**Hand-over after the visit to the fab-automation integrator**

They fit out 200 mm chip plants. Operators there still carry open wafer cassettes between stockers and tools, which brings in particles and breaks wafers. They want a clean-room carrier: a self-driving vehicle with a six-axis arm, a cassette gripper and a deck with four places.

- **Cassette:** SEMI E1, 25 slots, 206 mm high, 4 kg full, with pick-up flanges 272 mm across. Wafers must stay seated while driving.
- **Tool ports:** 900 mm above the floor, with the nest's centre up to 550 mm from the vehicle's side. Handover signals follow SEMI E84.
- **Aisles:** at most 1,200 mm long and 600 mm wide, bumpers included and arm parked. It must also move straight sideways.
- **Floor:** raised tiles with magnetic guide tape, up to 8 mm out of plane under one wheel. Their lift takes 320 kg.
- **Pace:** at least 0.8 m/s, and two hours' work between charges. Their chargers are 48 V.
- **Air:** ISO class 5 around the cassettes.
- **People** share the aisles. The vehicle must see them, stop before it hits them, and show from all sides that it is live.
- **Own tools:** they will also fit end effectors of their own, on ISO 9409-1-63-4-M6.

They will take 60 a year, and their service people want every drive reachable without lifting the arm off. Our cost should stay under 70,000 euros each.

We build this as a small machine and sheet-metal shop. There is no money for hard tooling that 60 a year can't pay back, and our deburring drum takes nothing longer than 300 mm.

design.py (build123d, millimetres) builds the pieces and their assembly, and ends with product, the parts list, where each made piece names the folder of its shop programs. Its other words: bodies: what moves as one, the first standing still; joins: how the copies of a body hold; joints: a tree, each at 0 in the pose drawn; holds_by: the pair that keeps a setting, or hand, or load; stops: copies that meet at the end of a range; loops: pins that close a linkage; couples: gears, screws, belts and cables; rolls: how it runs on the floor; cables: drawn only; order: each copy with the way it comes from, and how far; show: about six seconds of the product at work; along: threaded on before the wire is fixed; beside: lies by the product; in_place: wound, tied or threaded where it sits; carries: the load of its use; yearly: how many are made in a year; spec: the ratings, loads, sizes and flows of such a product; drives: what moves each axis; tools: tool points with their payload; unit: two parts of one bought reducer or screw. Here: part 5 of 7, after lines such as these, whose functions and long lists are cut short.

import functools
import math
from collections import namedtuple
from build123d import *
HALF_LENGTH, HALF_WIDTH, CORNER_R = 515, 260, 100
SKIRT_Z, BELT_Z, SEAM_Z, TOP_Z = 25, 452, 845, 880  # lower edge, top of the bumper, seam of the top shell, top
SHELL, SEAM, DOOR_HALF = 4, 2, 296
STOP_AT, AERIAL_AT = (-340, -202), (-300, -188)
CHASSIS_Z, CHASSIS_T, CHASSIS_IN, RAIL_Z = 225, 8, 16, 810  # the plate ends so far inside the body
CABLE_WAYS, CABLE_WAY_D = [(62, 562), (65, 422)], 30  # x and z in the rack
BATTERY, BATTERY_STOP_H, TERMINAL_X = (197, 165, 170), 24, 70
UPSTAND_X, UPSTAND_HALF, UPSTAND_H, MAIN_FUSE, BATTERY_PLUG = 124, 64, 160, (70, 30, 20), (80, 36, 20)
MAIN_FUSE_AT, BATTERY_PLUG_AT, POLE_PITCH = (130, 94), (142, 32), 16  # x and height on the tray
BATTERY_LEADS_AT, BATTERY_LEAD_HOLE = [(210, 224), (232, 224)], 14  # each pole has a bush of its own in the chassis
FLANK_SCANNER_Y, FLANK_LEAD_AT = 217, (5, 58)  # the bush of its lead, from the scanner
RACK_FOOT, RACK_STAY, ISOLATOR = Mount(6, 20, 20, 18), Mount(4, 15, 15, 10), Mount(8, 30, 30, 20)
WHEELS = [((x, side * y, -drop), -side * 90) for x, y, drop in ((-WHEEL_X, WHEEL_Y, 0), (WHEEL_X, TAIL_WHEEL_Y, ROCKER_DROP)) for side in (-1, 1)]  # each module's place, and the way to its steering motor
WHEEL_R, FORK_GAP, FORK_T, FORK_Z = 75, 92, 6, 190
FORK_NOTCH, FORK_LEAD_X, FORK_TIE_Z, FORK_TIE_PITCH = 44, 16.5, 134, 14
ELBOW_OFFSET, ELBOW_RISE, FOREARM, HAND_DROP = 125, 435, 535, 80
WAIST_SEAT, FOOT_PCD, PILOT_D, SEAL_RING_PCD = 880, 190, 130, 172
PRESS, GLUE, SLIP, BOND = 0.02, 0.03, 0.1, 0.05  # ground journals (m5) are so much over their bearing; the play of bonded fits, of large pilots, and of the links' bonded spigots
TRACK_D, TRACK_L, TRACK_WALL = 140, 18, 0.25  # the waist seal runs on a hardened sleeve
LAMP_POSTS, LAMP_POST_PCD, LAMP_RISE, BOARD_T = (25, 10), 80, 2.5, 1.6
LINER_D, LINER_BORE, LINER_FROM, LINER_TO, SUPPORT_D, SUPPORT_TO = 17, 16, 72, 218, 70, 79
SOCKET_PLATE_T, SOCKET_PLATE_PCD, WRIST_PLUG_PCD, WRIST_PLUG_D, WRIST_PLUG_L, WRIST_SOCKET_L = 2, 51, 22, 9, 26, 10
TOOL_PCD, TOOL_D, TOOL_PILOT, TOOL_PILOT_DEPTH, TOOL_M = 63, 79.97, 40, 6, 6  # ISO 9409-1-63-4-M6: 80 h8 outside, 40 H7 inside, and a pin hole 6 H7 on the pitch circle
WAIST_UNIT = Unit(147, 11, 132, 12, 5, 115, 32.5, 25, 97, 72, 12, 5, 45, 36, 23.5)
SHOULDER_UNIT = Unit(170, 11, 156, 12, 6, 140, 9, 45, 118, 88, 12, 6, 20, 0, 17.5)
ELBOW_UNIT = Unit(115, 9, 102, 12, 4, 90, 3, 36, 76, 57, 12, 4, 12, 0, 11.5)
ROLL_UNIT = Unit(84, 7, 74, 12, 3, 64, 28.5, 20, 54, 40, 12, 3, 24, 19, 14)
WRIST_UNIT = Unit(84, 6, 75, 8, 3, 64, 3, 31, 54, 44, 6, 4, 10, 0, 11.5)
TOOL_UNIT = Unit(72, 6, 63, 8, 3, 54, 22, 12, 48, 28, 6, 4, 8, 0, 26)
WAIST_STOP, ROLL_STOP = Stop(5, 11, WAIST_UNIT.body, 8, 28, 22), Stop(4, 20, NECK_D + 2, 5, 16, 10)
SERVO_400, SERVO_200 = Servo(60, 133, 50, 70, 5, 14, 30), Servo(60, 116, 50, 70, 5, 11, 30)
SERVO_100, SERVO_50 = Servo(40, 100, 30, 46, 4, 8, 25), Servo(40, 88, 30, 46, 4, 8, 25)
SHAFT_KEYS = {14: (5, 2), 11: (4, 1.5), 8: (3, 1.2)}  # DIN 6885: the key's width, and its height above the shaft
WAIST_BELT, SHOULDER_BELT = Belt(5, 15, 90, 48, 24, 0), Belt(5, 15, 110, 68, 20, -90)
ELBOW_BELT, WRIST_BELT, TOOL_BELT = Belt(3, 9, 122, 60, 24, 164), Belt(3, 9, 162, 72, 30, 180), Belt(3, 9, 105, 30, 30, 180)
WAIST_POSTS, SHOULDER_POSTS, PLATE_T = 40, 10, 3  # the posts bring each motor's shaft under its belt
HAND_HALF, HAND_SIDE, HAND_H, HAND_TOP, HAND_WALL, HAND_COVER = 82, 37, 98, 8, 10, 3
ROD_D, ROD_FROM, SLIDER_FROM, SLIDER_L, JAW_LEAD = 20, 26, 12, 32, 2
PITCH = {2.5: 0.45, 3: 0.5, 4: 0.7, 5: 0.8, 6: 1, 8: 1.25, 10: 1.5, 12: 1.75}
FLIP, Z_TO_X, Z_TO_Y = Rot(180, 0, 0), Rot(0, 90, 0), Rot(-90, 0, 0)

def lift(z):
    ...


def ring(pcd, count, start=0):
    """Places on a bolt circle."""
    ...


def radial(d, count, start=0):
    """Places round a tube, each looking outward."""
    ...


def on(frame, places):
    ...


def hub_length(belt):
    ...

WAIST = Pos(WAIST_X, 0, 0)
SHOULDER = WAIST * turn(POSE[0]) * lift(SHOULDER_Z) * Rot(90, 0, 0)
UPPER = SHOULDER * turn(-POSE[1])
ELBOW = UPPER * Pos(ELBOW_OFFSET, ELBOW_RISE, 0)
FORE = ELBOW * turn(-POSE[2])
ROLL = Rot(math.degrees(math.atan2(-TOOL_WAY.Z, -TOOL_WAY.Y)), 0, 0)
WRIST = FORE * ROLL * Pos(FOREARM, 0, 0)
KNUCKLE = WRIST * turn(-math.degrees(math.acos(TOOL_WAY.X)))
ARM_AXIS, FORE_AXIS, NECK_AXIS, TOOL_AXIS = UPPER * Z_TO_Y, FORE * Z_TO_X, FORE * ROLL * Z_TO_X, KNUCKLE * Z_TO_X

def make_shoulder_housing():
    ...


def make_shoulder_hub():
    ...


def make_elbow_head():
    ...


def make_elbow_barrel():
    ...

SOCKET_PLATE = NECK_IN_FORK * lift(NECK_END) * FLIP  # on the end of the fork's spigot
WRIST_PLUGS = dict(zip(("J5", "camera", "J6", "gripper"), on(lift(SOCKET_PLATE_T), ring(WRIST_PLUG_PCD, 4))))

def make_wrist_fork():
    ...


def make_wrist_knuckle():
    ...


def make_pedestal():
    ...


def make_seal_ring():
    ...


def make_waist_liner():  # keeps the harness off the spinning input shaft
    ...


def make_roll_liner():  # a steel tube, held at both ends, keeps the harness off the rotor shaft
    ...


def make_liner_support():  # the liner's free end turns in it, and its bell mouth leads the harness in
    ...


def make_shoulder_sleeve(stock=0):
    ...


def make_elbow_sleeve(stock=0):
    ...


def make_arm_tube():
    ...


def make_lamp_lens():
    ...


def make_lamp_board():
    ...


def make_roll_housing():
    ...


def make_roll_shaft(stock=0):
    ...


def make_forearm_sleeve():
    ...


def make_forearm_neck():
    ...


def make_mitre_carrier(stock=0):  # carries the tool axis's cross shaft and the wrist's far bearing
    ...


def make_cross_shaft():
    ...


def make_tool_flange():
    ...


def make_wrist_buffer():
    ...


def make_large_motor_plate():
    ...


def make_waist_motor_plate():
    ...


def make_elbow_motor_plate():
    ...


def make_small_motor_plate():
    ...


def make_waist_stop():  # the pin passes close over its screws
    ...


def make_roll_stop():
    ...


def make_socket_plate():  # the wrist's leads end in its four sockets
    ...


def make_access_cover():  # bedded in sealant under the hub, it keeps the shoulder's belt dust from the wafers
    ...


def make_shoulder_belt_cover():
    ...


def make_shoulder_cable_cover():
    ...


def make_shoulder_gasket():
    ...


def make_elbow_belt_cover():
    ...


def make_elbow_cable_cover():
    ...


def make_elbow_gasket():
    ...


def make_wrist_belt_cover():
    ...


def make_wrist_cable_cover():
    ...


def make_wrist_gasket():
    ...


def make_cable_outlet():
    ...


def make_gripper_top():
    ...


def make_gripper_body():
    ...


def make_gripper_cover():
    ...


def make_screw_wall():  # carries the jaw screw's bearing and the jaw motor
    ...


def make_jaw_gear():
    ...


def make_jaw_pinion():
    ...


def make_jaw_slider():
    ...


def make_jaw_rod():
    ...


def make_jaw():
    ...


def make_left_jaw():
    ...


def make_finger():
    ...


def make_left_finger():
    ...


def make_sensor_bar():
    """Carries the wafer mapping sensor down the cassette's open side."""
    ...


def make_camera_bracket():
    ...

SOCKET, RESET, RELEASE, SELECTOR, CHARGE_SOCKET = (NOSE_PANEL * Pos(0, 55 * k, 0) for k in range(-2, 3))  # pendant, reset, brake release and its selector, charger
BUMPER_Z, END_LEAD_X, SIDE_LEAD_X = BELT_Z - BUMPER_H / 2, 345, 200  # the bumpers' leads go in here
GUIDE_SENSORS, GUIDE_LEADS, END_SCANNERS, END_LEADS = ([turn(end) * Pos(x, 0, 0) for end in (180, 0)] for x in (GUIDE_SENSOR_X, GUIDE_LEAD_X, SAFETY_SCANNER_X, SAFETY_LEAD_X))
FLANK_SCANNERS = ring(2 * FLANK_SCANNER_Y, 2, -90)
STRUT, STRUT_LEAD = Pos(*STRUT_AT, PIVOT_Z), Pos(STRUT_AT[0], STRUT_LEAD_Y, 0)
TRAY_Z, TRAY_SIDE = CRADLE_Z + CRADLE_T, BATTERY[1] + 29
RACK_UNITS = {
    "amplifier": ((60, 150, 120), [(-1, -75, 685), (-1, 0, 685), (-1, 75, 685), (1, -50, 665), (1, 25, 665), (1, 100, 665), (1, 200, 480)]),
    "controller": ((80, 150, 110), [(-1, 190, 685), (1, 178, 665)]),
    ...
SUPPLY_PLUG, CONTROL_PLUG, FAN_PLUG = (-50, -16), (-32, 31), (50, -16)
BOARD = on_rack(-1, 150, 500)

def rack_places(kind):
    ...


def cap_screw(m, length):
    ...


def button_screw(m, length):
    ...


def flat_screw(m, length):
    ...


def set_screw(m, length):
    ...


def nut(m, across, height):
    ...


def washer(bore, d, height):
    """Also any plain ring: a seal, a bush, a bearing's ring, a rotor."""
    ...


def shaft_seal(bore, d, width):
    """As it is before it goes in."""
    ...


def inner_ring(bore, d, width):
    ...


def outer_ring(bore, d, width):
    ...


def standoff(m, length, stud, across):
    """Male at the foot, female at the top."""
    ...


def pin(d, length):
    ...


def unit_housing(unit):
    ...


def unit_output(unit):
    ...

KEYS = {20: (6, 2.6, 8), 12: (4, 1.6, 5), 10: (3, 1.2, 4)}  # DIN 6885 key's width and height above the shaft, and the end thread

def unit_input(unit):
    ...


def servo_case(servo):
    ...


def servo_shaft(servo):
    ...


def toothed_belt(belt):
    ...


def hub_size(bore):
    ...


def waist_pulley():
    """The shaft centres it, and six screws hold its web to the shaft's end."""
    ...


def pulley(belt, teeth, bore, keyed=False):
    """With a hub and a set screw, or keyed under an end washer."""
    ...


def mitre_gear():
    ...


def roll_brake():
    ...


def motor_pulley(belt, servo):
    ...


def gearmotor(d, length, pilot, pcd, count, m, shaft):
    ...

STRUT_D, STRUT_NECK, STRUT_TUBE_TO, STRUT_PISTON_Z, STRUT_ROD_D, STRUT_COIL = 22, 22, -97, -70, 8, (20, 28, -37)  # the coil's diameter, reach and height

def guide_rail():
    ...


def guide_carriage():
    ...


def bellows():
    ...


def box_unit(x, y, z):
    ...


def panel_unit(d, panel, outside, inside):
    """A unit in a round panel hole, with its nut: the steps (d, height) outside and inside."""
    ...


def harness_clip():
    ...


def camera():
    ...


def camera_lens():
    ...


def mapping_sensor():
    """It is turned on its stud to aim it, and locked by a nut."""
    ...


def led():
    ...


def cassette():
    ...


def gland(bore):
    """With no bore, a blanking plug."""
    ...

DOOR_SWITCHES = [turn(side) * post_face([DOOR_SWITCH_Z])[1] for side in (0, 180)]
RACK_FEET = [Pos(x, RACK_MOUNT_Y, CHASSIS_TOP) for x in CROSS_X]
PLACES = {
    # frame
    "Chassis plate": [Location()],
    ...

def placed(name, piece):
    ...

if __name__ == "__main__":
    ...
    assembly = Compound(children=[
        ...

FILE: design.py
        *placed("Pedestal", make_pedestal()),  # Pedestal
        *placed("Pedestal screw", cap_screw(10, 30)),  # Pedestal screw
        *placed("Waist reducer", unit_housing(WAIST_UNIT)),  # Waist reducer
        *placed("Waist reducer output", unit_output(WAIST_UNIT)),  # Waist reducer output
        *placed("Waist reducer input", unit_input(WAIST_UNIT)),  # Waist reducer input
        *placed("Waist flange screw", cap_screw(5, 20)),  # Waist flange screw
        *placed("Waist stop", make_waist_stop()),  # Waist stop
        *placed("Waist stop screw", flat_screw(5, 25)),  # Waist stop screw
        *placed("Seal ring", make_seal_ring()),  # Seal ring
        *placed("Waist seal", shaft_seal(140, 156, 7)),  # Waist seal
        *placed("Seal ring screw", flat_screw(3, 12)),  # Seal ring screw
        *placed("Waist pulley", waist_pulley()),  # Waist pulley
        *placed("Waist hub screw", cap_screw(3, 10)),  # Waist hub screw
        *placed("Waist standoff", standoff(4, WAIST_POSTS, 8, 7)),  # Waist standoff
        *placed("Waist motor", servo_case(SERVO_200)),  # Waist motor
        *placed("Waist motor shaft", servo_shaft(SERVO_200)),  # Waist motor shaft
        *placed("Waist motor plate", make_waist_motor_plate()),  # Waist motor plate
        *placed("Waist motor screw", button_screw(5, 10)),  # Waist motor screw
        *placed("Waist plate screw", cap_screw(4, 10)),  # Waist plate screw

        *placed("Waist motor pulley", motor_pulley(WAIST_BELT, SERVO_200)),  # Waist motor pulley
        *placed("Waist pulley screw", set_screw(4, 5)),  # Waist pulley screw
        *placed("Waist belt", toothed_belt(WAIST_BELT)),  # Waist belt
        *placed("Shoulder housing", make_shoulder_housing()),  # Shoulder housing
        *placed("Waist wear sleeve", washer(TRACK_D - 0.05, TRACK_D + 2 * TRACK_WALL, TRACK_L)),  # Waist wear sleeve
        *placed("Waist stop pin", pin(WAIST_STOP.pin, WAIST_STOP.pin_l)),  # Waist stop pin
        *placed("Waist output screw", cap_screw(5, 20)),  # Waist output screw
        *placed("Waist liner", make_waist_liner()),  # Waist liner
        *placed("Access cover", make_access_cover()),  # Access cover
        *placed("Shoulder reducer", unit_housing(SHOULDER_UNIT)),  # Shoulder reducer
        *placed("Shoulder reducer output", unit_output(SHOULDER_UNIT)),  # Shoulder reducer output
        *placed("Shoulder reducer input", unit_input(SHOULDER_UNIT)),  # Shoulder reducer input
        *placed("Shoulder flange screw", cap_screw(6, 20)),  # Shoulder flange screw
        *placed("Reducer cap screw", button_screw(3, 6)),  # Reducer cap screw
        *placed("Shoulder output screw", cap_screw(6, 16)),  # Shoulder output screw
        *placed("Shoulder seal", shaft_seal(140, 156, 7)),  # Shoulder seal
        *placed("Shoulder pulley", pulley(SHOULDER_BELT, SHOULDER_BELT.large, SHOULDER_UNIT.shaft, True)),  # Shoulder pulley
        *placed("Shoulder end washer", washer(8.4, 24, 2)),  # Shoulder end washer
        *placed("Shoulder end screw", button_screw(8, 16)),  # Shoulder end screw
        *placed("Shoulder standoff", standoff(4, SHOULDER_POSTS, 8, 8)),  # Shoulder standoff
        *placed("Shoulder motor", servo_case(SERVO_400)),  # Shoulder motor
        *placed("Shoulder motor shaft", servo_shaft(SERVO_400)),  # Shoulder motor shaft
        *placed("Shoulder motor plate", make_large_motor_plate()),  # Shoulder motor plate
        *placed("Shoulder motor screw", button_screw(5, 10)),  # Shoulder motor screw
        *placed("Shoulder plate screw", cap_screw(4, 8)),  # Shoulder plate screw
        *placed("Shoulder motor pulley", motor_pulley(SHOULDER_BELT, SERVO_400)),  # Shoulder motor pulley
        *placed("Shoulder pulley screw", set_screw(4, 5)),  # Shoulder pulley screw
        *placed("Shoulder belt", toothed_belt(SHOULDER_BELT)),  # Shoulder belt
        *placed("Shoulder gasket", make_shoulder_gasket()),  # Shoulder gasket
        *placed("Shoulder belt cover", make_shoulder_belt_cover()),  # Shoulder belt cover
        *placed("Shoulder cable cover", make_shoulder_cable_cover()),  # Shoulder cable cover
        *placed("Shoulder cover screw", button_screw(3, 8)),  # Shoulder cover screw
        *placed("Shoulder sleeve", make_shoulder_sleeve()),  # Shoulder sleeve
        *placed("Shoulder bearing inner ring", inner_ring(100, 125, 13)),  # Shoulder bearing inner ring
        *placed("Shoulder bearing outer ring", outer_ring(100, 125, 13)),  # Shoulder bearing outer ring
        *placed("Shoulder sleeve screw", button_screw(4, 10)),  # Shoulder sleeve screw
        *placed("Shoulder clip", harness_clip()),  # Shoulder clip
        *placed("Shoulder hub", make_shoulder_hub()),  # Shoulder hub
        *placed("Arm tube", make_arm_tube()),  # Arm tube
        *placed("Arm screw", flat_screw(5, 16)),  # Arm screw
        *placed("Lamp lens", make_lamp_lens()),  # Lamp lens
        *placed("Elbow head", make_elbow_head()),  # Elbow head
        *placed("Head screw", flat_screw(5, 16)),  # Head screw
        *placed("Arm dowel", pin(5, 12)),  # Arm dowel
        *placed("Lamp board", make_lamp_board()),  # Lamp board
        *placed("Upper lamp standoff", standoff(3, LAMP_POSTS[1], 6, 5.5)),  # Upper lamp standoff
        *placed("Lower lamp standoff", standoff(3, LAMP_POSTS[0], 6, 5.5)),  # Lower lamp standoff
        *placed("Lamp board screw", button_screw(3, 6)),  # Lamp board screw
        *placed("Lamp", led()),  # Lamp
        *placed("Elbow reducer", unit_housing(ELBOW_UNIT)),  # Elbow reducer
        *placed("Elbow reducer output", unit_output(ELBOW_UNIT)),  # Elbow reducer output
        *placed("Elbow reducer input", unit_input(ELBOW_UNIT)),  # Elbow reducer input
        *placed("Elbow flange screw", cap_screw(4, 16)),  # Elbow flange screw
        *placed("Elbow output screw", cap_screw(4, 14)),  # Elbow output screw
        *placed("Elbow seal", shaft_seal(90, 105, 7)),  # Elbow seal
        *placed("Elbow pulley", pulley(ELBOW_BELT, ELBOW_BELT.large, ELBOW_UNIT.shaft, True)),  # Elbow pulley
        *placed("Elbow end washer", washer(5.3, 15, 1)),  # Elbow end washer
        *placed("Elbow end screw", button_screw(5, 12)),  # Elbow end screw
        *placed("Elbow motor", servo_case(SERVO_200)),  # Elbow motor
        *placed("Elbow motor shaft", servo_shaft(SERVO_200)),  # Elbow motor shaft
        *placed("Elbow motor plate", make_elbow_motor_plate()),  # Elbow motor plate
        *placed("Elbow motor screw", button_screw(5, 10)),  # Elbow motor screw
        *placed("Elbow plate screw", cap_screw(4, 10)),  # Elbow plate screw
        *placed("Elbow motor pulley", motor_pulley(ELBOW_BELT, SERVO_200)),  # Elbow motor pulley
        *placed("Elbow pulley screw", set_screw(4, 5)),  # Elbow pulley screw
        *placed("Elbow belt", toothed_belt(ELBOW_BELT)),  # Elbow belt
        *placed("Elbow gasket", make_elbow_gasket()),  # Elbow gasket
        *placed("Elbow belt cover", make_elbow_belt_cover()),  # Elbow belt cover
        *placed("Elbow cable cover", make_elbow_cable_cover()),  # Elbow cable cover
        *placed("Elbow cover screw", button_screw(3, 8)),  # Elbow cover screw
        *placed("Elbow sleeve", make_elbow_sleeve()),  # Elbow sleeve
        *placed("Elbow bearing inner ring", inner_ring(60, 78, 10)),  # Elbow bearing inner ring
        *placed("Elbow bearing outer ring", outer_ring(60, 78, 10)),  # Elbow bearing outer ring
        *placed("Elbow sleeve screw", button_screw(4, 10)),  # Elbow sleeve screw
        *placed("Elbow clip", harness_clip()),  # Elbow clip
        *placed("Brake plug", box_unit(18, 44, 18)),  # Brake plug
        *placed("Elbow barrel", make_elbow_barrel()),  # Elbow barrel
        *placed("Forearm harness plug", box_unit(30, 20, 20)),  # Forearm harness plug
        *placed("Roll housing", make_roll_housing()),  # Roll housing
        *placed("Roll housing screw", cap_screw(4, 20)),  # Roll housing screw
        *placed("Roll reducer", unit_housing(ROLL_UNIT)),  # Roll reducer
        *placed("Roll reducer output", unit_output(ROLL_UNIT)),  # Roll reducer output
        *placed("Roll reducer input", unit_input(ROLL_UNIT)),  # Roll reducer input
        *placed("Roll flange screw", cap_screw(3, 12)),  # Roll flange screw
        *placed("Roll stop", make_roll_stop()),  # Roll stop
        *placed("Roll stop screw", cap_screw(3, 16)),  # Roll stop screw
        *placed("Roll shaft", make_roll_shaft()),  # Roll shaft
        *placed("Roll shaft screw", set_screw(4, 6)),  # Roll shaft screw
        *placed("Roll stator", washer(43, 60, 19)),  # Roll stator
        *placed("Roll rotor", washer(33, 41.8, 14)),  # Roll rotor
        *placed("Roll bearing inner ring", inner_ring(25, 37, 7)),  # Roll bearing inner ring
        *placed("Roll bearing outer ring", outer_ring(25, 37, 7)),  # Roll bearing outer ring
        *placed("Roll brake", roll_brake()),  # Roll brake
        *placed("Roll brake hub", washer(25, 36, 12)),  # Roll brake hub
        *placed("Roll brake screw", cap_screw(3, 30)),  # Roll brake screw
        *placed("Roll encoder", washer(37, 41, 10)),  # Roll encoder
        *placed("Roll encoder ring", washer(25, 36, 6)),  # Roll encoder ring
        *placed("Liner support", make_liner_support()),  # Liner support
        *placed("Forearm sleeve", make_forearm_sleeve()),  # Forearm sleeve
        *placed("Forearm sleeve screw", flat_screw(3, 8)),  # Forearm sleeve screw
        *placed("Forearm neck", make_forearm_neck()),  # Forearm neck
        *placed("Roll stop pin", pin(ROLL_STOP.pin, ROLL_STOP.pin_l)),  # Roll stop pin
        *placed("Roll output screw", cap_screw(3, 12)),  # Roll output screw
        *placed("Roll liner", make_roll_liner()),  # Roll liner
        *placed("Wrist fork", make_wrist_fork()),  # Wrist fork
        *placed("Socket plate", make_socket_plate()),  # Socket plate
        *placed("Socket plate screw", button_screw(3, 8)),  # Socket plate screw
        *placed("Wrist plug", panel_unit(WRIST_PLUG_D, SOCKET_PLATE_T, [(11, 1), (WRIST_PLUG_D, WRIST_PLUG_L - 1)], [(WRIST_PLUG_D, WRIST_SOCKET_L)])),  # Wrist plug
        *placed("Wrist plug nut", nut(WRIST_PLUG_D, 11, 2)),  # Wrist plug nut
        *placed("Neck screw", flat_screw(4, 10)),  # Neck screw
        *placed("Neck dowel", pin(4, 8)),  # Neck dowel
        *placed("Wrist buffer", make_wrist_buffer()),  # Wrist buffer
        *placed("Buffer pin", pin(4, 24)),  # Buffer pin
        *placed("Wrist reducer", unit_housing(WRIST_UNIT)),  # Wrist reducer
        *placed("Wrist reducer output", unit_output(WRIST_UNIT)),  # Wrist reducer output
        *placed("Wrist reducer input", unit_input(WRIST_UNIT)),  # Wrist reducer input
        *placed("Wrist flange screw", cap_screw(3, 10)),  # Wrist flange screw
        *placed("Wrist output screw", cap_screw(4, 12)),  # Wrist output screw
        *placed("Wrist seal", shaft_seal(64, 72, 5)),  # Wrist seal
        *placed("Wrist pulley", pulley(WRIST_BELT, WRIST_BELT.large, WRIST_UNIT.shaft, True)),  # Wrist pulley
        *placed("Wrist end washer", washer(4.3, 12, 1)),  # Wrist end washer
        *placed("Wrist end screw", button_screw(4, 10)),  # Wrist end screw
        *placed("Wrist motor", servo_case(SERVO_100)),  # Wrist motor
        *placed("Wrist motor shaft", servo_shaft(SERVO_100)),  # Wrist motor shaft
        *placed("Wrist motor plate", make_small_motor_plate()),  # Wrist motor plate
        *placed("Wrist motor screw", button_screw(4, 10)),  # Wrist motor screw
        *placed("Wrist plate screw", cap_screw(3, 8)),  # Wrist plate screw
        *placed("Wrist motor pulley", motor_pulley(WRIST_BELT, SERVO_100)),  # Wrist motor pulley
        *placed("Wrist pulley screw", set_screw(4, 6)),  # Wrist pulley screw
        *placed("Wrist belt", toothed_belt(WRIST_BELT)),  # Wrist belt
        *placed("Wrist gasket", make_wrist_gasket()),  # Wrist gasket
        *placed("Wrist belt cover", make_wrist_belt_cover()),  # Wrist belt cover
        *placed("Wrist cable cover", make_wrist_cable_cover()),  # Wrist cable cover
        *placed("Wrist cover screw", button_screw(3, 8)),  # Wrist cover screw
        *placed("Cable outlet", make_cable_outlet()),  # Cable outlet
        *placed("Outlet bush", washer(12, 16.4, 10)),  # Outlet bush
        *placed("Outlet screw", button_screw(3, 10)),  # Outlet screw
        *placed("Outlet plug", panel_unit(12, 3, [(22, 4), (19, 16), (16, 30), (10, 10)], [(12, 6)])),  # Outlet plug
        *placed("Outlet nut", nut(12, 14, 4)),  # Outlet nut
        *placed("Wrist knuckle", make_wrist_knuckle()),  # Wrist knuckle
        *placed("Mitre carrier", make_mitre_carrier()),  # Mitre carrier
        *placed("Carrier screw", cap_screw(3, 12)),  # Carrier screw
        *placed("Wrist bearing inner ring", inner_ring(50, 65, 7)),  # Wrist bearing inner ring
        *placed("Wrist bearing outer ring", outer_ring(50, 65, 7)),  # Wrist bearing outer ring
        *placed("Cross shaft", make_cross_shaft()),  # Cross shaft
        *placed("Cross bearing inner ring", inner_ring(8, 16, 5)),  # Cross bearing inner ring
        *placed("Cross bearing outer ring", outer_ring(8, 16, 5)),  # Cross bearing outer ring
        *placed("Mitre gear", mitre_gear()),  # Mitre gear
        *placed("Mitre screw", set_screw(3, 4)),  # Mitre screw
        *placed("Cross pulley", pulley(TOOL_BELT, TOOL_BELT.large, 8)),  # Cross pulley
        *placed("Cross pulley screw", set_screw(4, 6)),  # Cross pulley screw
        *placed("Tool motor", servo_case(SERVO_50)),  # Tool motor
        *placed("Tool motor shaft", servo_shaft(SERVO_50)),  # Tool motor shaft
        *placed("Tool motor plate", make_small_motor_plate()),  # Tool motor plate
        *placed("Tool motor screw", button_screw(4, 10)),  # Tool motor screw
        *placed("Tool plate screw", cap_screw(3, 8)),  # Tool plate screw
        *placed("Tool motor pulley", motor_pulley(TOOL_BELT, SERVO_50)),  # Tool motor pulley
        *placed("Tool pulley screw", set_screw(4, 6)),  # Tool pulley screw
        *placed("Tool belt", toothed_belt(TOOL_BELT)),  # Tool belt
        *placed("Tool reducer", unit_housing(TOOL_UNIT)),  # Tool reducer
        *placed("Tool reducer output", unit_output(TOOL_UNIT)),  # Tool reducer output
        *placed("Tool reducer input", unit_input(TOOL_UNIT)),  # Tool reducer input
        *placed("Tool flange screw", cap_screw(3, 12)),  # Tool flange screw
        *placed("Tool flange", make_tool_flange()),  # Tool flange
        *placed("Tool output screw", flat_screw(4, 10)),  # Tool output screw
        *placed("Tool dowel", pin(6, 14)),  # Tool dowel
        *placed("Gripper top", make_gripper_top()),  # Gripper top
        *placed("Gripper mount screw", cap_screw(TOOL_M, 16)),  # Gripper mount screw
        *placed("Gripper body", make_gripper_body()),  # Gripper body
        *placed("Gripper top screw", button_screw(4, 16)),  # Gripper top screw
        *placed("Gripper cover", make_gripper_cover()),  # Gripper cover
        *placed("Gripper cover screw", cap_screw(3, 10)),  # Gripper cover screw
        *placed("Rod bush", washer(ROD_D, ROD_D + 3.05, HAND_WALL)),  # Rod bush
        *placed("Jaw rail", guide_rail()),  # Jaw rail
        *placed("Jaw carriage", guide_carriage()),  # Jaw carriage
        *placed("Jaw rail screw", flat_screw(4, 12)),  # Jaw rail screw
        *placed("Screw wall", make_screw_wall()),  # Screw wall
        *placed("Wall screw", flat_screw(4, 12)),  # Wall screw
        *placed("Jaw motor", gearmotor(22, 60, 9.9, 17, 2, 3, 4)),  # Jaw motor
        *placed("Jaw motor shaft", pin(4, 32)),  # Jaw motor shaft
        *placed("Jaw motor screw", flat_screw(3, 12)),  # Jaw motor screw
        *placed("Jaw pinion", make_jaw_pinion()),  # Jaw pinion
        *placed("Jaw pinion screw", set_screw(3, 4)),  # Jaw pinion screw
        *placed("Jaw screw", pin(8 - GLUE, 104)),  # Jaw screw
        *placed("Jaw nut", washer(8.1, 14, ROD_FROM - SLIDER_FROM)),  # Jaw nut
        *placed("Jaw bearing inner ring", inner_ring(8, 16, 5)),  # Jaw bearing inner ring
        *placed("Jaw bearing outer ring", outer_ring(8, 16, 5)),  # Jaw bearing outer ring
        *placed("Jaw gear", make_jaw_gear()),  # Jaw gear
        *placed("Jaw gear screw", set_screw(3, 4)),  # Jaw gear screw
        *placed("Jaw slider", make_jaw_slider()),  # Jaw slider
        *placed("Slider screw", cap_screw(3, 35)),  # Slider screw
        *placed("Jaw rod", make_jaw_rod()),  # Jaw rod
        *placed("Rod screw", set_screw(4, 5)),  # Rod screw
        *placed("Rod pin", pin(4, 12)),  # Rod pin
        *placed("Jaw pin", pin(3, 10)),  # Jaw pin
        *placed("Bellows", bellows()),  # Bellows
        *placed("Right jaw", make_jaw()),  # Right jaw
        *placed("Left jaw", make_left_jaw()),  # Left jaw
        *placed("Jaw bolt", cap_screw(6, 35)),  # Jaw bolt
        *placed("Right finger", make_finger()),  # Right finger
        *placed("Left finger", make_left_finger()),  # Left finger
        *placed("Finger screw", flat_screw(4, 16)),  # Finger screw
        *placed("Sensor bar", make_sensor_bar()),  # Sensor bar
        *placed("Sensor bar screw", button_screw(3, 16)),  # Sensor bar screw
        *placed("Mapping sensor", mapping_sensor()),  # Mapping sensor
        *placed("Mapping sensor nut", nut(5, 8, 4.7)),  # Mapping sensor nut
        *placed("Camera bracket", make_camera_bracket()),  # Camera bracket
        *placed("Camera bracket screw", button_screw(4, 10)),  # Camera bracket screw
        *placed("Camera", camera()),  # Camera
        *placed("Camera screw", button_screw(3, 10)),  # Camera screw
        *placed("Camera lens", camera_lens()),  # Camera lens
        *placed("Gripper plug", gland(0)),  # Gripper plug
        *placed("Gripper gland", gland(4)),  # Gripper gland
        *placed("Cassette sensor", pin(8, 22)),  # Cassette sensor
        *placed("Cassette sensor nut", nut(8, 13, 4)),  # Cassette sensor nut
        *placed("Cassette", cassette()),  # Cassette
    ])

# ======== The product
S235, DC01, C45, S304, BRASS = "mild steel S235", "steel DC01", "steel C45", "stainless steel 304", "brass C360"
AL6061, AL5052, A356, ABS, PC, POM, PA12 = "aluminium 6061-T6", "aluminium 5052-H32", "aluminium A356", "ABS", "PC", "acetal (POM)", "PA12"
WHITE, PANEL, FRAME, OLIVE, SATIN = "#ecebe8 paint", "#dfdfd6 paint", "dark grey paint", "#8b8f4e paint", "#d9dcda paint"
ZINC, CHROMATE, BRIGHT, STAINLESS, POLISHED, ALUMINIUM = "zinc steel", "#9a9c58 zinc steel", "bright steel", "stainless steel", "polished stainless steel", "aluminium"
BLACK, BLACKENED, SMOKED, RUBBER, GREY_RUBBER, OLIVE_RUBBER = "black plastic", "blackened steel", "#15171a plastic", "black rubber", "#3d4150 rubber", "#8b8f4e rubber"
WAIST_REDUCER = "strain wave reducer, hollow unit 32, 100 to 1, 137 N m, bore 36, input shaft 45 with six M3 in its end, sealed, crossed roller output"
SHOULDER_REDUCER = "strain wave reducer, flat high-torque unit 40, 100 to 1, 345 N m, 738 peak, keyed input, crossed roller output"
ELBOW_REDUCER = "strain wave reducer, flat high-torque unit 25, 100 to 1, 87 N m at 2000 rpm, 140 average, 204 peak, keyed input, crossed roller output"
ROLL_REDUCER = "strain wave reducer, hollow unit 17, 100 to 1, 24 N m, bore 19, with long plain input shaft 24, sealed, crossed roller output for a tilting moment of 124 N m"
WRIST_REDUCER = "strain wave reducer, flat unit 20, 80 to 1, 34 N m, keyed input, crossed roller output"
TOOL_REDUCER = "strain wave reducer, unit 14, 100 to 1, 11 N m, input shaft 8, crossed roller output"
ENCODER = "multi-turn absolute encoder that needs no battery"
STEERING_MOTOR = f"brushless planetary gear motor 56 mm, 48 V 60 W, 50 to 1, 7.5 N m, keyed shaft with an end thread, with {ENCODER}"
LOCK_STRUT = "rigid-locking hydraulic strut 8/22 without push force, stroke 16, 132 between ball eyes 6, holds 2500 N both ways, freed by its valve 24 V 6 W"
JAW_MOTOR = f"coreless planetary gear motor 22 mm, 24 V 20 W, 1800 rpm, 0.1 N m, with {ENCODER}"
SEAT_SWITCH = "plunger switch M12 with a flush head, 24 V, 8 mm stroke at 1 N, switches 1 mm before home"
MOTOR_400, MOTOR_200, MOTOR_100, MOTOR_50 = (f"AC servo motor 48 V {watts} W, {torque} N m, 3000 rpm (6000 at most), keyed shaft, with spring brake and 17-bit {ENCODER}"
                                             for watts, torque in ((400, 1.27), (200, 0.64), (100, 0.32), (50, 0.16)))
X, Y, Z = (1, 0, 0), (0, 1, 0), (0, 0, 1)
BACK_X, BACK_Y, BACK_Z = (-1, 0, 0), (0, -1, 0), (0, 0, -1)


def made(folder, material, finish, **more):
    return {"folder": folder, "material": material, "finish": finish, **more}


def bought(what, material, finish, grams, **more):
    return {"bought": what, "material": material, "finish": finish, "grams": grams, **more}


def point(frame, *xyz):
    return [round(v, 3) for v in (frame * Pos(*xyz) if xyz else frame).position]


def way(frame, direction=Z):
    return [round(v, 6) for v in (frame * Pos(*direction)).position - frame.position]


def threads(places, m, depth, pitch=None, male=False):
    return [{"male": male, "d": m, "pitch": pitch or PITCH[m], "from": point(place), "to": point(place, 0, 0, -depth)} for place in places]


def stud_threads(m, length, stud):
    return threads([lift(0)], m, stud, male=True) + threads([lift(length)], m, min(2.5 * m, length / 2 + 1))


def buffer_threads(mount, studs):
    top = threads([lift(mount.height + mount.stud)], mount.m, mount.stud, male=True) if studs == 2 else threads([lift(mount.height)], mount.m, mount.m)
    return threads([lift(0)], mount.m, mount.stud, male=True) + top


def hub_threads(belt, bore):
    return threads([lift(hub_length(belt) / 2) * radial(hub_size(bore), 1)[0]], 4, (hub_size(bore) - bore) / 2)


def motor_hub_threads(belt, servo):
    d = hub_size(servo.shaft)
    return threads([lift(hub_length(belt) / 2) * radial(d, 1)[0]], 4, (d - servo.shaft) / 2 - SHAFT_KEYS[servo.shaft][1] - 0.2)


def output_threads(unit):
    return threads(on(lift(unit.out), ring(unit.out_pcd, unit.out_screws)), unit.out_m, 2 * unit.out_m)


def input_threads(unit):
    return threads([lift(-unit.depth - unit.tail) * FLIP], KEYS[unit.shaft][2], 2.5 * KEYS[unit.shaft][2])


def copies(*names):
    return [f"{name}-{k + 1}" for name in names for k in range(len(PLACES[name]))]


def share(k, parts, *names):
    """The k-th of so many equal shares of each piece's copies."""
    return [copy for name in names for copy in copies(name)[k * len(PLACES[name]) // parts:(k + 1) * len(PLACES[name]) // parts]]


def join(first, second, how):
    """Joins the copies of two pieces in turn; either may be one copy."""
    a, b = ([name] if name[-1].isdigit() else copies(name) for name in (first, second))
    count = max(len(a), len(b))
    return [[a[k * len(a) // count], b[k * len(b) // count], how] for k in range(count)]


def put(name, direction=Z, travel=60, *with_it, only=None, then=None):
    """Steps that bring a piece's copies in along their own direction, with the other parts of their unit; then: the way on out of the frame."""
    steps = {}
    for k, place in enumerate(PLACES[name]):
        if only is None or k + 1 in only:
            steps.setdefault((*way(place, direction), k * bool(with_it)), []).extend(f"{piece}-{k + 1}" for piece in (name, *with_it))
    return [{"put": names, **({"path": [[travel * v for v in key[:3]], then]} if then else {"from": key[:3], "travel": travel})} for key, names in steps.items()]


def each(*names):
    """Screws and the like, each along its own axis."""
    return [step for name in names for step in put(name)]


def group(name, steps, frame, direction, travel):
    return [{"group": name, "steps": steps}, {"put": [f"@{name}"], "from": way(frame, direction), "travel": travel}]


def hinge(name, parent, child, frame, span=None):
    return {"name": name, "type": "hinge", "on": parent, "moves": child, "at": point(frame), "axis": way(frame), **({"range": [round(v, 1) for v in span]} if span else {})}


def motor_unit(joint, *driven):
    """A motor with its plate and pulley, built on the bench and put in. The belt doesn't pass over the flanges: it is looped round the motor's pulley,
    and the driven pulley goes on to its shaft inside the loop. At the waist the loose motor is led into the loop instead."""
    steps = put(f"{joint} motor", Z, 60, f"{joint} motor shaft") + each(f"{joint} motor plate", f"{joint} motor screw", f"{joint} motor pulley", f"{joint} pulley screw")
    return group(f"{joint} motor", steps, PLACES[f"{joint} motor"][0], BACK_Z if joint == "Waist" else Z, 150) + each(f"{joint} plate screw") + [*driven, {"put": [f"{joint} belt-1"], "in_place": "wound"}]


def reducer(joint, direction):
    return put(f"{joint} reducer", direction, 80, f"{joint} reducer output", f"{joint} reducer input")


def pitch_joint(joint, barrel, frame, direction, *screws):
    """The barrel goes between the cheeks, and the reducer in from the belt side."""
    return [*group(barrel, put(barrel) + put(f"{joint} seal", BACK_Z), frame, direction, 220), *reducer(joint, BACK_Z), *each(*screws, f"{joint} flange screw", f"{joint} output screw"),
            *motor_unit(joint, *put(f"{joint} pulley")), *each(f"{joint} end washer", f"{joint} end screw")]


def sleeve(joint):
    steps = put(f"{joint} sleeve") + put(f"{joint} bearing inner ring", Z, 30, f"{joint} bearing outer ring")
    return group(f"{joint} sleeve", steps, PLACES[f"{joint} sleeve"][0], Z, 50) + each(f"{joint} sleeve screw")


def close(joint):
    return put(f"{joint} gasket", only=[1]) + put(f"{joint} gasket", BACK_Z, only=[2]) + put(f"{joint} cable cover", BACK_Z) + each(f"{joint} cover screw")


COVER_BRACKETS = {"Lower cover-1": (5, 6, 9, 10), "Lower cover-2": (1, 2, 13, 14), "Tail cover-1": (7, 8, 11, 12), "Nose cover-1": (3, 4, 15, 16)}


def end_cover(cover, fitted, direction):
    return group(cover, [{"put": [cover]}, *put("Cover bracket", BACK_Z, 30, only=COVER_BRACKETS[cover]), *fitted], Location(), direction, 280)


def windows(only):
    return put("Window bezel", Y, only=only) + put("Window glass", BACK_Y, only=only) + put("Optical port", only=only)


def lower_fittings(k):
    pair = [2 * k - 1, 2 * k]
    return put("Corner pane", BACK_Y, only=pair) + [{"put": [f"Pane trim-{n}"], "in_place": "wound"} for n in pair] + put("End bumper", X, 240, only=[k])


def lamp_board(k):
    lamps = {"put": share(k, 2, "Lamp"), "from": way(ARM_AXIS), "travel": 20}
    return group(f"lamp board {k + 1}", [{"put": [f"Lamp board-{k + 1}"]}, lamps], ARM_AXIS, BACK_Z, 30)


def jaw_rod(k):
    """The jaw's pin is pressed in on the bench, while the rod's other end stands on the anvil."""
    return group(f"jaw rod {k}", put("Jaw rod", only=[k]) + put("Jaw pin", only=[k]), PLACES["Jaw rod"][k - 1], Z, 70)


def belt_train(joint, parent, driven, frame, ratio):
    """The hinges and couples from a joint back to its motor."""
    name = joint.lower()
    hinges = [hinge(f"{name} input", parent, f"{name} input", frame), hinge(f"{name} motor", parent, f"{name} motor", PLACES[f"{joint} motor"][0])]
    couples = [{"follows": f"{name} input", "drive": driven, "ratio": -ratio, "between": [f"{joint} reducer input-1", f"{joint} reducer output-1"], "unit": True},
               {"follows": f"{name} motor", "drive": f"{name} input", "between": [f"{joint} motor pulley-1", f"{joint} pulley-1"], "belt": f"{joint} belt-1"}]
    return hinges, couples


def drive(joint, motor, rated, peak, speed, **more):
    return {"joint": joint, "by": [f"{motor} motor-1", f"{motor} motor shaft-1"], "rated": rated, "peak": peak, "speed": speed, "brake": True, **more}


TRAINS = [belt_train("Waist", "base", "J1", WAIST * lift(WAIST_SEAT), 100), belt_train("Shoulder", "shoulder", "J2", SHOULDER, 100),
          belt_train("Elbow", "upper arm", "J3", ELBOW, 100), belt_train("Wrist", "wrist fork", "J5", WRIST, 80)]
ROLL_ANGLE, PITCH_ANGLE = ROLL.orientation.X, (WRIST.inverse() * KNUCKLE).orientation.Z
FOUR = (1, 2, 3, 4)
CARRIERS = ("base", "base", "rocker", "rocker")  # of the four wheel modules
HAND_AHEAD = 106.8  # J6 at its zero, with the camera and the cassette's open side ahead


def arm(*angles):
    return {f"J{k + 1}": angle for k, angle in enumerate(angles)}


CLEAR_OF_NEST, LIFTED = arm(-0.7, 2.2, 2.4, -0.4, -4.6, 0.2), arm(-1.7, 4.6, 6.7, -0.8, -11.4, 0.5)
DRAWN_IN, OVER_PORT, ON_PORT = (arm(-78, shoulder, elbow, -10.8, wrist, HAND_AHEAD) for shoulder, elbow, wrist in ((15.6, 6.8, -19.9), (-35.2, 57.4, -19.6), (-38.4, 51.8, -10.9)))


def steered(angle):
    return {f"steer {k}": angle for k in FOUR}


def via(body, frame, xyz, direction=None):
    return [body, point(frame, *xyz), way(frame, direction) if direction else None]


def fixed(xyz, direction=None):
    return via("base", Location(), xyz, direction)


def cable(d, *through, finish=RUBBER):
    """Where no direction is given, it runs from the point before toward the point after."""
    stops = [[body, at, heading or [round(v, 4) for v in (Vector(through[k + 1][1]) - Vector(through[k - 1][1])).normalized()]] for k, (body, at, heading) in enumerate(through)]
    return {"d": d, "finish": finish, "through": stops}


def socket(kind, k, upper, leaving=True, shift=0):
    _, height, depth = RACK_UNITS[kind][0]
    return via("base", rack_places(kind)[k], (0, (1 if upper else -1) * height / 4 + shift, depth + 6), Z if leaving else BACK_Z)


def patch(d, first, second, *between, finish=RUBBER):
    """A lead between two sockets on the rack; it stands out in a loop."""
    a, b = socket(*first), socket(*second, False)
    out = math.copysign(max(abs(a[1][1]), abs(b[1][1])) + 4 * d + 14, a[1][1])
    return cable(d, a, *(between or [fixed(((a[1][0] + b[1][0]) / 2, out, (a[1][2] + b[1][2]) / 2))]), b, finish=finish)


def terminal(k, side, heading, leaving=True):
    """The lugs lie flat, so that the wired tray slides out under the chassis."""
    return via("base", PLACES["Battery"][k], Vector(side * TERMINAL_X, 0, BATTERY[2] - 3) + Vector(heading) * (8 if leaving else -8), heading)


def on_tray(x, z, direction=None):
    """Just outside the tray's upstand."""
    return fixed((x, TRAY_SIDE + 10, TRAY_Z + z), direction)


def plug_pole(side, pole):
    """An end of the battery plug, at its upper or its lower pole."""
    return on_tray(BATTERY_PLUG_AT[0] + side * BATTERY_PLUG[0] / 2, BATTERY_PLUG_AT[1] + pole * POLE_PITCH / 2, X)


def from_nose(place, depth):
    return via("base", place, (0, 0, -SHELL - depth), BACK_Z)


def board_plug(x, y, leaving=True):
    return via("base", BOARD, (x, y, 10 + BOARD_T), Z if leaving else BACK_Z)


def through_rack(k, direction):
    return fixed((CABLE_WAYS[k][0], 0, CABLE_WAYS[k][1]), direction)


def earth_strap(frame, mount):
    """Bridges a rubber buffer, from plate to plate."""
    r = mount.d / 2
    return cable(2.5, via("base", frame, (-r, 0, 2), BACK_X), via("base", frame, (-r - mount.height / 2 - 4, 0, mount.height / 2), Z), via("base", frame, (-r, 0, mount.height - 2), X), finish="#7fae2a rubber")


# A wheel's lead in its fork: place and heading. In the short fork it passes between two screw heads
UP_FORK = [((0, 40, WHEEL_R + 15), Z), ((0, 40, 136), Z), ((0, 21, 164), (0, -1, 0.45)), ((0, 2, 192), Z)]
UP_SHORT_FORK = [((0, 40, WHEEL_R + 15), Z), ((FORK_LEAD_X, 40, 136), Z), ((FORK_LEAD_X / 2, 20, 158), (-0.41, -1, 0.1)), ((0, 0, 181), Z)]


def wheel_cable(k, *between):
    fork, rise = Pos(WHEELS[k][0][:2]), UP_FORK if CARRIERS[k] == "base" else UP_SHORT_FORK
    return cable(7, *[via(f"steer {k + 1}", fork, *stop) for stop in rise], via("base", fork, (0, 0, 390), Z), *[fixed(stop) for stop in between], socket("amplifier", 3 + k, False, False))


def steering_cable(k, *between):
    return cable(6, via(CARRIERS[k], PLACES["Steering motor"][k], (0, 0, -140), BACK_Z), *[fixed(stop) for stop in between], socket("amplifier", 3 + k, True, False))


# The arm's harness. The four leads of the wrist are threaded from the rack upward with their slim plugs on, which pass the roll liner one after another
# Each lead's diameter, and its place in the bundle
HARNESS = {"J2": (10, 6.8, -7.2), "J3": (9, -6.4, -6.8), "J4": (6, 5.6, 5.6), "J5": (6, -3.1, 0), "J6": (6, 3.1, 0), "camera": (4.5, 0, 4.4), "gripper": (4.5, 0, -4.4), "lamp": (3, -4.2, 4.6)}
# The bundle's way: body, frame, place, heading, and the way across it
TO_WAIST = [("base", SHOULDER, (80, -560, 150), BACK_X, BACK_Z), ("base", SHOULDER, (0, -560, 70), BACK_Z, X), ("base", SHOULDER, (-1, -488, -2.6), Y, X),
            ("shoulder", SHOULDER, (-1, -390, -2.6), Y, X), ("shoulder", SHOULDER, (-1, -270, -2.6), Y, X)]
TO_HEAD = TO_WAIST + [
    *[("shoulder", SHOULDER, (0, y, z), heading, X) for y, z, heading in ((-235, -23, (0, 1, -1.7)), (-207, -70, (0, 1, -1.7)), (-172, -90, Y), (-105, -90, Y), (-54, -90, Y), (-18, -54, Z))],
    *[("upper arm", UPPER, (0, y, z), Y, X) for y, z in ((22, -6), (140, -6), (250, 0), (350, 0))]]
TO_BARREL = TO_HEAD + [  # under the elbow's cable cover it lies in a loose turn round the axis, which winds and unwinds with the joint
    ("upper arm", ELBOW, (-ELBOW_OFFSET, -22, -50), BACK_Z, X), ("upper arm", ELBOW, (-95, -24, -83), (1, -0.2, 0), Z),
    *[("upper arm", ELBOW, (x, y, -83), heading, Z) for x, y, heading in ((-70, -30, (1, -0.27, 0)), (0, -48, X), (48, 0, Y), (-6, 49, BACK_X), (-32, 24, BACK_Y), (-22, 5, (0.8, -0.6, 0)))],
    ("upper arm", ELBOW, (-1, -10, -56), Z, (-0.8, 0.6, 0)), ("forearm", FORE, (2, -8, -30), Z, BACK_X)]
TO_NECK = TO_BARREL + [("forearm", FORE, (36, -2, 0), X, Z), ("forearm", FORE, (66, 0, 0), X, Z), ("wrist fork", WRIST, (LINER_TO - 3 - FOREARM, 0, 0), X, Z)]


def arm_lead(name, start, bundle, *rest):
    d, u, v = HARNESS[name]
    run = [via(body, frame, Vector(at) + Vector(across) * u + Vector(heading).normalized().cross(Vector(across)) * v, heading) for body, frame, at, heading, across in bundle]
    return cable(d, *start, *run, *rest)


def motor_plug(body, joint, servo, heading):
    return via(body, PLACES[f"{joint} motor"][0], (0, servo.side / 2, 11 - servo.length), heading)


def in_fork(*stops):
    return [via("wrist fork", WRIST, *stop) for stop in stops]


def wrist_lead(name, start, *rest):
    """From the rack to its plug in the neck, and on from the socket inside the wrist."""
    plug = WRIST * SOCKET_PLATE * WRIST_PLUGS[name]
    return [arm_lead(name, start, TO_NECK, via("wrist fork", plug, (0, 0, WRIST_PLUG_L), BACK_Z)),
            cable(HARNESS[name][0], via("wrist fork", plug, (0, 0, -SOCKET_PLATE_T - WRIST_SOCKET_L), BACK_Z), *rest)]


def to_outlet(z):
    return in_fork(((-198, 9, z + 14), None), ((-176, 25, z + 6), None), ((-156, 30, z), X), ((-138, 50, z), Y), ((-153, 68, z), BACK_X), ((-167, 68, z), BACK_X))


RED, WHITE_LEAD, GREY_LEAD = "red rubber", "white rubber", "grey rubber"

#   48 V, 80 A fuse: four 12 V 40 Ah blocks in series > main fuse > battery plug, all on the tray > isolator > contactors 1 and 2 in series > seven two-axis amplifiers (15 A, 45 A peak an axis); 16 mm2
#   48 V, branch fuses: 10 A, between isolator and contactors > both converters; 3 A, on the battery's side of the isolator > brake release unit
#   Charging: charge socket > contactor 3 > 20 A branch fuse > the battery's side of the isolator. The charger's pilot closes contactor 3 and opens the stop circuit; unplugged, the socket is dead
#   24 V, 10 A each: converter 1 > both controllers, the vision unit, and with the fieldbus the logic of all drivers, which a stop leaves on; converter 2 > safety relay, radio and power board
#   24 V, 1.25 A branch fuse: converter 2 > fuse > two force-guided contacts of the safety relay > jaw driver (1 A); 0.5 mm2, and plugs for 1.5 A. Converter 2 gives 8 A in all
#   5 V: each driver > the encoders of its axes. Arm, jaws and steering have multi-turn absolute encoders, and need no homing
# Motors; each lead holds the phases, the brake and the encoder
#   amplifier 1: J1 and J2; amplifier 2: J3 and J4; amplifier 3: J5 and J6; amplifiers 4 to 7: hub motor and steering motor of wheels 1 to 4
#   amplifier 7's brake output also feeds the lock strut's valve (24 V, 0.25 A), by a two-core lead of its own: the rocker is free while the wheels' brakes are, and locked at rest, in a stop and without power
#   jaw driver > gripper lead > wrist plug > outlet on the wrist fork > outside lead > jaw motor; its lead screw locks itself, so a stop keeps the cassette
# Power board: fused 24 V for the lamp boards (lamp lead) and the corner lamps on the same output, the fan, the sensors (by way of controller 2) and the brakes (by way of the safety relay)
# Inputs: corner scanners, guide sensors, optical ports and seat switches > controller 2; aerial > radio > controller 2; camera > camera lead > vision unit > controller 1;
#   cassette sensor and mapping sensor > gripper lead > jaw driver > controller 1; pendant > service socket > controller 1
# Stop circuit, two channels: stop button, four safety scanners, four bumpers, two door switches, the pendant's stop and enabling switch (bridged by a blind plug) and the charger's pilot > safety relay
#   > the coils of contactors 1 and 2, whose mirror contacts it checks, and two force-guided contacts in series in the 24 V of all ten brakes, which then close by their springs. The reset button starts it again
#   The relay reads all speeds from the amplifiers, through the leads of the brakes' feeds; it picks the scanners' fields by them, and trips over each limit:
#   ahead or astern 1 m/s: it stops in 0.33 m, and the leading field is 0.6 m long. Wheels across 0.15 m/s: it stops in 0.03 m, and the leading flank's field is 0.3 m long
#   docking, with that field cut back to the tool's face, 0.03 m/s: it runs on 3 mm after a bumper trips, half of the edge's overtravel
#   each start, until the slivers that the scanners miss are passed, 0.03 m/s: it runs on 3 mm here too
#   The controllers keep one limit more: over the side the arm has half its speed and acceleration
#   the arm moves only while the wheels stand and all four fields are free, 3.4 m round the waist or up to the tool's face (ISO 13855); with a cassette it reaches 1.45 m, and it stops in 0.42 s
# Brake release: while its button is held, the release unit feeds the brakes that the selector picks (the four wheels, or one of J1 to J6), with the isolator on or off and from a flat battery
# Air: the fan draws 60 m3/h in through the body's seams and down past the rack, and blows it through the filter at the floor; the chassis is sealed everywhere else
# Static: deck and rack are strapped to the frame across their rubber buffers, and the frame's brush rides on the floor
CABLES = [
    # the tray
    *[cable(8, terminal(a, i, heading), terminal(b, j, heading, False), finish=RED) for a, i, b, j, heading in ((0, 1, 2, -1, X), (1, 1, 3, -1, X), (0, -1, 1, -1, Y))],
    cable(8, terminal(3, 1, Y), fixed((194, 176, 206), Y), on_tray(194, 146, BACK_Z), on_tray(194, 122, BACK_Z), on_tray(MAIN_FUSE_AT[0] + MAIN_FUSE[0] / 2, MAIN_FUSE_AT[1], BACK_X), finish=RED),
    cable(8, on_tray(MAIN_FUSE_AT[0] - MAIN_FUSE[0] / 2, MAIN_FUSE_AT[1], BACK_X), on_tray(68, 67, BACK_Z), plug_pole(-1, 1), finish=RED),
    cable(8, terminal(2, 1, BACK_X), fixed((54, 20, 206), Y), fixed((52, 176, 206), Y), on_tray(52, 146, BACK_Z), on_tray(52, 70, BACK_Z), plug_pole(-1, -1)),
    *[cable(8, plug_pole(1, pole), fixed((*bush, 120), Z), fixed((*bush, 215), Z), fixed((*bush, 250), Z), fixed((140, 175, 340 + 5 * pole), BACK_X), socket("isolator", 0, False, False, 5 * pole), finish=finish)
      for pole, bush, finish in zip((1, -1), BATTERY_LEADS_AT, (RED, RUBBER))],
    # 48 V on the rack
    patch(8, ("isolator", 0, True), ("contactor", 0, False), finish=RED), patch(8, ("contactor", 0, True), ("contactor", 1, False), finish=RED), patch(8, ("contactor", 1, True), ("amplifier", 4, False), finish=RED),
    *[patch(8, ("amplifier", k, True), ("amplifier", k + 1, True), finish=RED) for k in (0, 1, 3, 4, 5)],
    patch(8, ("amplifier", 3, True), ("amplifier", 0, True), fixed((-118, 150, 750)), fixed((-132, 40, 770), BACK_Y), fixed((-132, -40, 770), BACK_Y), fixed((-120, -150, 755)), finish=RED),
    patch(7, ("isolator", 0, True), ("branch", 0, True), finish=RED), patch(7, ("isolator", 0, False), ("branch", 0, False), finish=RED), patch(7, ("branch", 0, False), ("contactor", 2, True), finish=RED),
    cable(7, from_nose(CHARGE_SOCKET, 12), fixed((-370, 115, 620)), fixed((-180, 140, 420)), fixed((60, 150, 300)), socket("contactor", 2, False, False), finish=RED),
    patch(5, ("branch", 0, True), ("converter", 0, True), fixed((82, 72, 410)), through_rack(1, BACK_Y), fixed((10, -90, 395)), finish=RED),
    patch(4, ("branch", 0, True), ("release", 0, False), fixed((84, 72, 420)), through_rack(1, BACK_Y), fixed((55, -75, 445)), finish=RED),
    # 24 V and fieldbus
    patch(5, ("converter", 0, False), ("controller", 0, False), fixed((40, -165, 450))),
    patch(4, ("converter", 1, True), ("relay", 0, False), fixed((72, -72, 398)), through_rack(1, Y), fixed((62, 110, 425)), fixed((-20, 165, 440))),
    patch(5, ("converter", 1, True), ("branch", 0, True), fixed((74, -76, 394)), through_rack(1, Y), fixed((66, 60, 421), Y), fixed((85, 86, 402))),  # the jaw driver's feed, by way of its own fuse and the relay's contacts
    patch(4, ("branch", 0, False), ("relay", 0, False), fixed((70, 125, 370)), fixed((-25, 170, 430))), patch(4, ("relay", 0, False), ("jaw driver", 0, True), fixed((-74, 155, 415), BACK_Z), fixed((-80, 100, 372), BACK_Y)),
    patch(5, ("converter", 0, False), ("converter", 1, False)), patch(5, ("converter", 1, True), ("radio", 0, True)), patch(5, ("converter", 0, True), ("vision", 0, False)),
    patch(5, ("controller", 0, True), ("amplifier", 2, False), finish=GREY_LEAD), patch(5, ("controller", 1, True), ("amplifier", 5, True), finish=GREY_LEAD),
    *[patch(5, ("amplifier", k, False), ("amplifier", k + 1, False), finish=GREY_LEAD) for k in (0, 1, 3, 4, 5)],  # fieldbus, logic supply and the brakes' feeds, from driver to driver
    patch(4, ("amplifier", 0, False), ("jaw driver", 0, False), fixed((-125, -130, 520)), fixed((-140, 0, 380), Y), fixed((-115, 65, 340)), finish=GREY_LEAD),
    patch(5, ("vision", 0, True), ("controller", 0, False), finish=GREY_LEAD),
    patch(5, ("controller", 0, False), ("controller", 1, False), fixed((245, -150, 630)), fixed((280, 0, 620), Y), fixed((240, 150, 620)), finish=GREY_LEAD),
    patch(4, ("radio", 0, True), ("controller", 1, False), fixed((250, -70, 400)), fixed((272, 60, 540)), fixed((240, 150, 605)), finish=GREY_LEAD),
    cable(5, socket("converter", 1, True), fixed((90, -85, 430)), board_plug(*SUPPLY_PLUG, False)), cable(5, board_plug(*CONTROL_PLUG), fixed((145, -150, 580)), socket("controller", 0, False, False)),
    cable(4, board_plug(FAN_PLUG[0], FAN_PLUG[1] - 5), fixed((150, -150, 440)), fixed((-150, -120, 350)), via("base", PLACES["Exhaust fan"][0], (48, 0, 40), BACK_X)),
    cable(4, board_plug(FAN_PLUG[0], FAN_PLUG[1] + 5), fixed((245, -60, 510)), fixed((272, 60, 570)), fixed((240, 155, 615)), socket("controller", 1, False, False, -8)),  # the sensors' 24 V
    # stop circuit and brakes
    patch(5, ("relay", 0, False), ("contactor", 0, False)), patch(5, ("relay", 0, True), ("contactor", 1, True)), patch(4, ("relay", 0, False), ("contactor", 2, True), fixed((40, 160, 410))),
    cable(4, socket("relay", 0, True, True, -8), fixed((0, 155, 535)), fixed((58, 90, 558)), through_rack(0, BACK_Y), fixed((85, -55, 548)), board_plug(CONTROL_PLUG[0] - 8, CONTROL_PLUG[1], False)),
    patch(5, ("relay", 0, True), ("amplifier", 3, False)), patch(5, ("relay", 0, True), ("amplifier", 0, False), fixed((-128, 140, 560)), fixed((-138, 0, 590), BACK_Y), fixed((-125, -150, 620))),
    patch(5, ("release", 0, True), ("amplifier", 1, False), fixed((30, -150, 570))),
    patch(5, ("release", 0, True), ("amplifier", 4, False), fixed((55, -70, 545)), through_rack(0, Y), fixed((55, 150, 575))),
    *[cable(4, from_nose(place, depth), fixed((-350, y, 560)), fixed((-200, -110, 470)), fixed((-20, -95, 470)), socket("release", 0, False, False, 6)) for place, depth, y in ((RELEASE, 40, -20), (SELECTOR, 55, 30))],
    cable(4, from_nose(RESET, 40), fixed((-360, -20, 590)), fixed((-230, 120, 530)), fixed((-120, 165, 505)), socket("relay", 0, True, False, 4)),
    cable(4, from_nose(SOCKET, 12), fixed((-370, -60, 580)), fixed((-230, 110, 520)), fixed((-120, 165, 500)), socket("relay", 0, True, False)),
    cable(4, from_nose(SOCKET, 12), fixed((-380, -130, 740)), fixed((-150, -185, 770)), fixed((130, -180, 765)), socket("controller", 0, True, False, 8), finish=GREY_LEAD),
    *[cable(4, via("base", place, (-13, 0, 11), BACK_X), *[fixed(stop) for stop in between], socket("relay", 0, True, False, -8))
      for place, between in zip(DOOR_SWITCHES, ([(228, -205, 545), (272, -90, 520), (278, 90, 500), (215, 185, 500), (60, 185, 500)], [(-170, 190, 530)]))],
    cable(5, fixed((STOP_AT[0], STOP_AT[1] + 8, TOP_Z - SHELL - 17.5), (0, 0.6, -0.8)), fixed((-338, -182, 838)), fixed((-350, -120, 700)), fixed((-230, 120, 540)), fixed((-120, 165, 510)), socket("relay", 0, True, False, 8)),
    *[cable(4, *[fixed((x, y * out, BUMPER_Z), (0, -y, 0)) for out in (HALF_WIDTH + 3, HALF_WIDTH - 25)], *[fixed(stop) for stop in between], socket("relay", 0, False, False, 8))
      for x, y, between in ((-END_LEAD_X, 1, [(-300, 160, 450), (-150, 160, 455)]), (-SIDE_LEAD_X, 1, [(-140, 175, 445)]),
                            (END_LEAD_X, -1, [(305, -120, 440), (290, 90, 440), (220, 180, 440), (60, 180, 440)]), (SIDE_LEAD_X, -1, [(265, -120, 430), (275, 90, 430), (215, 172, 430), (60, 170, 430)]))],
    *[cable(4.5, via("base", scanner, (-39, 0, 150), BACK_X), via("base", bush, (0, 0, 180), Z), via("base", bush, (0, 0, 220), Z), via("base", bush, (0, 0, 380), Z), *[fixed(stop) for stop in between], socket("relay", 0, False, False, -8))
      for scanner, bush, between in zip(END_SCANNERS, END_LEADS, ([(-300, 110, 460), (-140, 165, 460)], [(310, 120, 450), (215, 185, 450), (40, 185, 450)]))],
    *[cable(4.5, via("base", scanner, (FLANK_LEAD_AT[0], 39, 150), Y), *[via("base", scanner, (*FLANK_LEAD_AT, z), Z) for z in (180, 220, 260)], *[fixed(stop) for stop in between], socket("relay", 0, False, False, -8))
      for scanner, between in zip(FLANK_SCANNERS, ([(0, -190, 320), (-140, -110, 400), (-160, 90, 440), (-120, 165, 447)], [(-66, 200, 410)]))],
    earth_strap(PLACES["Deck isolator"][3], ISOLATOR), earth_strap(RACK_FEET[1], RACK_FOOT),
    # wheels and sensors
    wheel_cable(0, (-345, -40, 490), (-170, 160, 580)), wheel_cable(1, (-300, 165, 490), (-70, 185, 570)), wheel_cable(2, (350, -20, 500), (240, 180, 580)), wheel_cable(3, (320, 170, 455), (235, 170, 450)),
    steering_cable(0, (-330, 0, 500), (-160, 170, 650)), steering_cable(1, (-270, 150, 530), (-50, 190, 650)), steering_cable(2, (320, 80, 540), (200, 180, 660)), steering_cable(3, (330, 135, 490), (240, 175, 520)),
    cable(4, via("strut", STRUT, (0, STRUT_COIL[1] - 7, STRUT_COIL[2] + STRUT_COIL[0] / 2), Z), via("strut", STRUT, (0, 24, -5), Z), *[via("base", STRUT_LEAD, (0, 0, z), Z) for z in (CHASSIS_Z, 260)],
          fixed((310, 180, 400)), fixed((240, 162, 436)), socket("amplifier", 6, False, False, -7)),
    cable(3, fixed((*AERIAL_AT, TOP_Z - SHELL - 10), BACK_Z), fixed((AERIAL_AT[0], -182, 835)), fixed((-220, -170, 560)), fixed((120, -120, 300)), socket("radio", 0, False, False)),
    *[cable(3, *[via("base", place, (0, 0, z), BACK_Z) for z in (-SHELL - 10, -45)], *[fixed(stop) for stop in between], board_plug(CONTROL_PLUG[0] + 12 + 4 * k, CONTROL_PLUG[1], False))
      for k, (place, between) in enumerate(zip(PLACES["Corner lamp"], ([(-330, -150, 620), (-130, -170, 560), (60, -170, 575)], [(-340, 130, 640), (-230, -60, 600), (-130, -170, 560), (60, -170, 575)],
                                                                       [(430, -140, 700), (260, -150, 570)], [(430, 120, 700), (310, -20, 600), (250, -140, 565)])))],
    *[cable(4, via("base", place, (0, 0, 140), Z), fixed((0.8 * place.position.X, 0.7 * place.position.Y, 440)), *between, socket("controller", 1, False, False, 3 * k - 4))
      for k, (place, between) in enumerate(zip(PLACES["Obstacle scanner"], ([fixed((-200, 120, 540)), fixed((90, 200, 575))], [fixed((90, 205, 565))], [fixed((320, 120, 560))], [fixed((250, 170, 590))])))],
    *[cable(4, via("base", place, (0, 0, 22), Z), fixed((0.9 * place.position.X, 0.7 * place.position.Y, 530)), *between, socket("controller", 1, True, False, 3 * k - 4))
      for k, (place, between) in enumerate(zip(PLACES["Optical port"], ([fixed((310, 120, 650))], [fixed((260, 165, 660))], [fixed((90, 200, 690))], [fixed((-220, 130, 600)), fixed((90, 205, 700))])))],
    *[cable(4.5, via("base", sensor, (-7, 0, 195), BACK_X), via("base", bush, (0, 0, 218), Z), via("base", bush, (0, 0, 380), Z), *[fixed(stop) for stop in between], socket("controller", 1, False, False, 9))
      for sensor, bush, between in zip(GUIDE_SENSORS, GUIDE_LEADS, ([(-230, 130, 490), (60, 215, 545)], [(300, 110, 560), (235, 165, 625)]))],
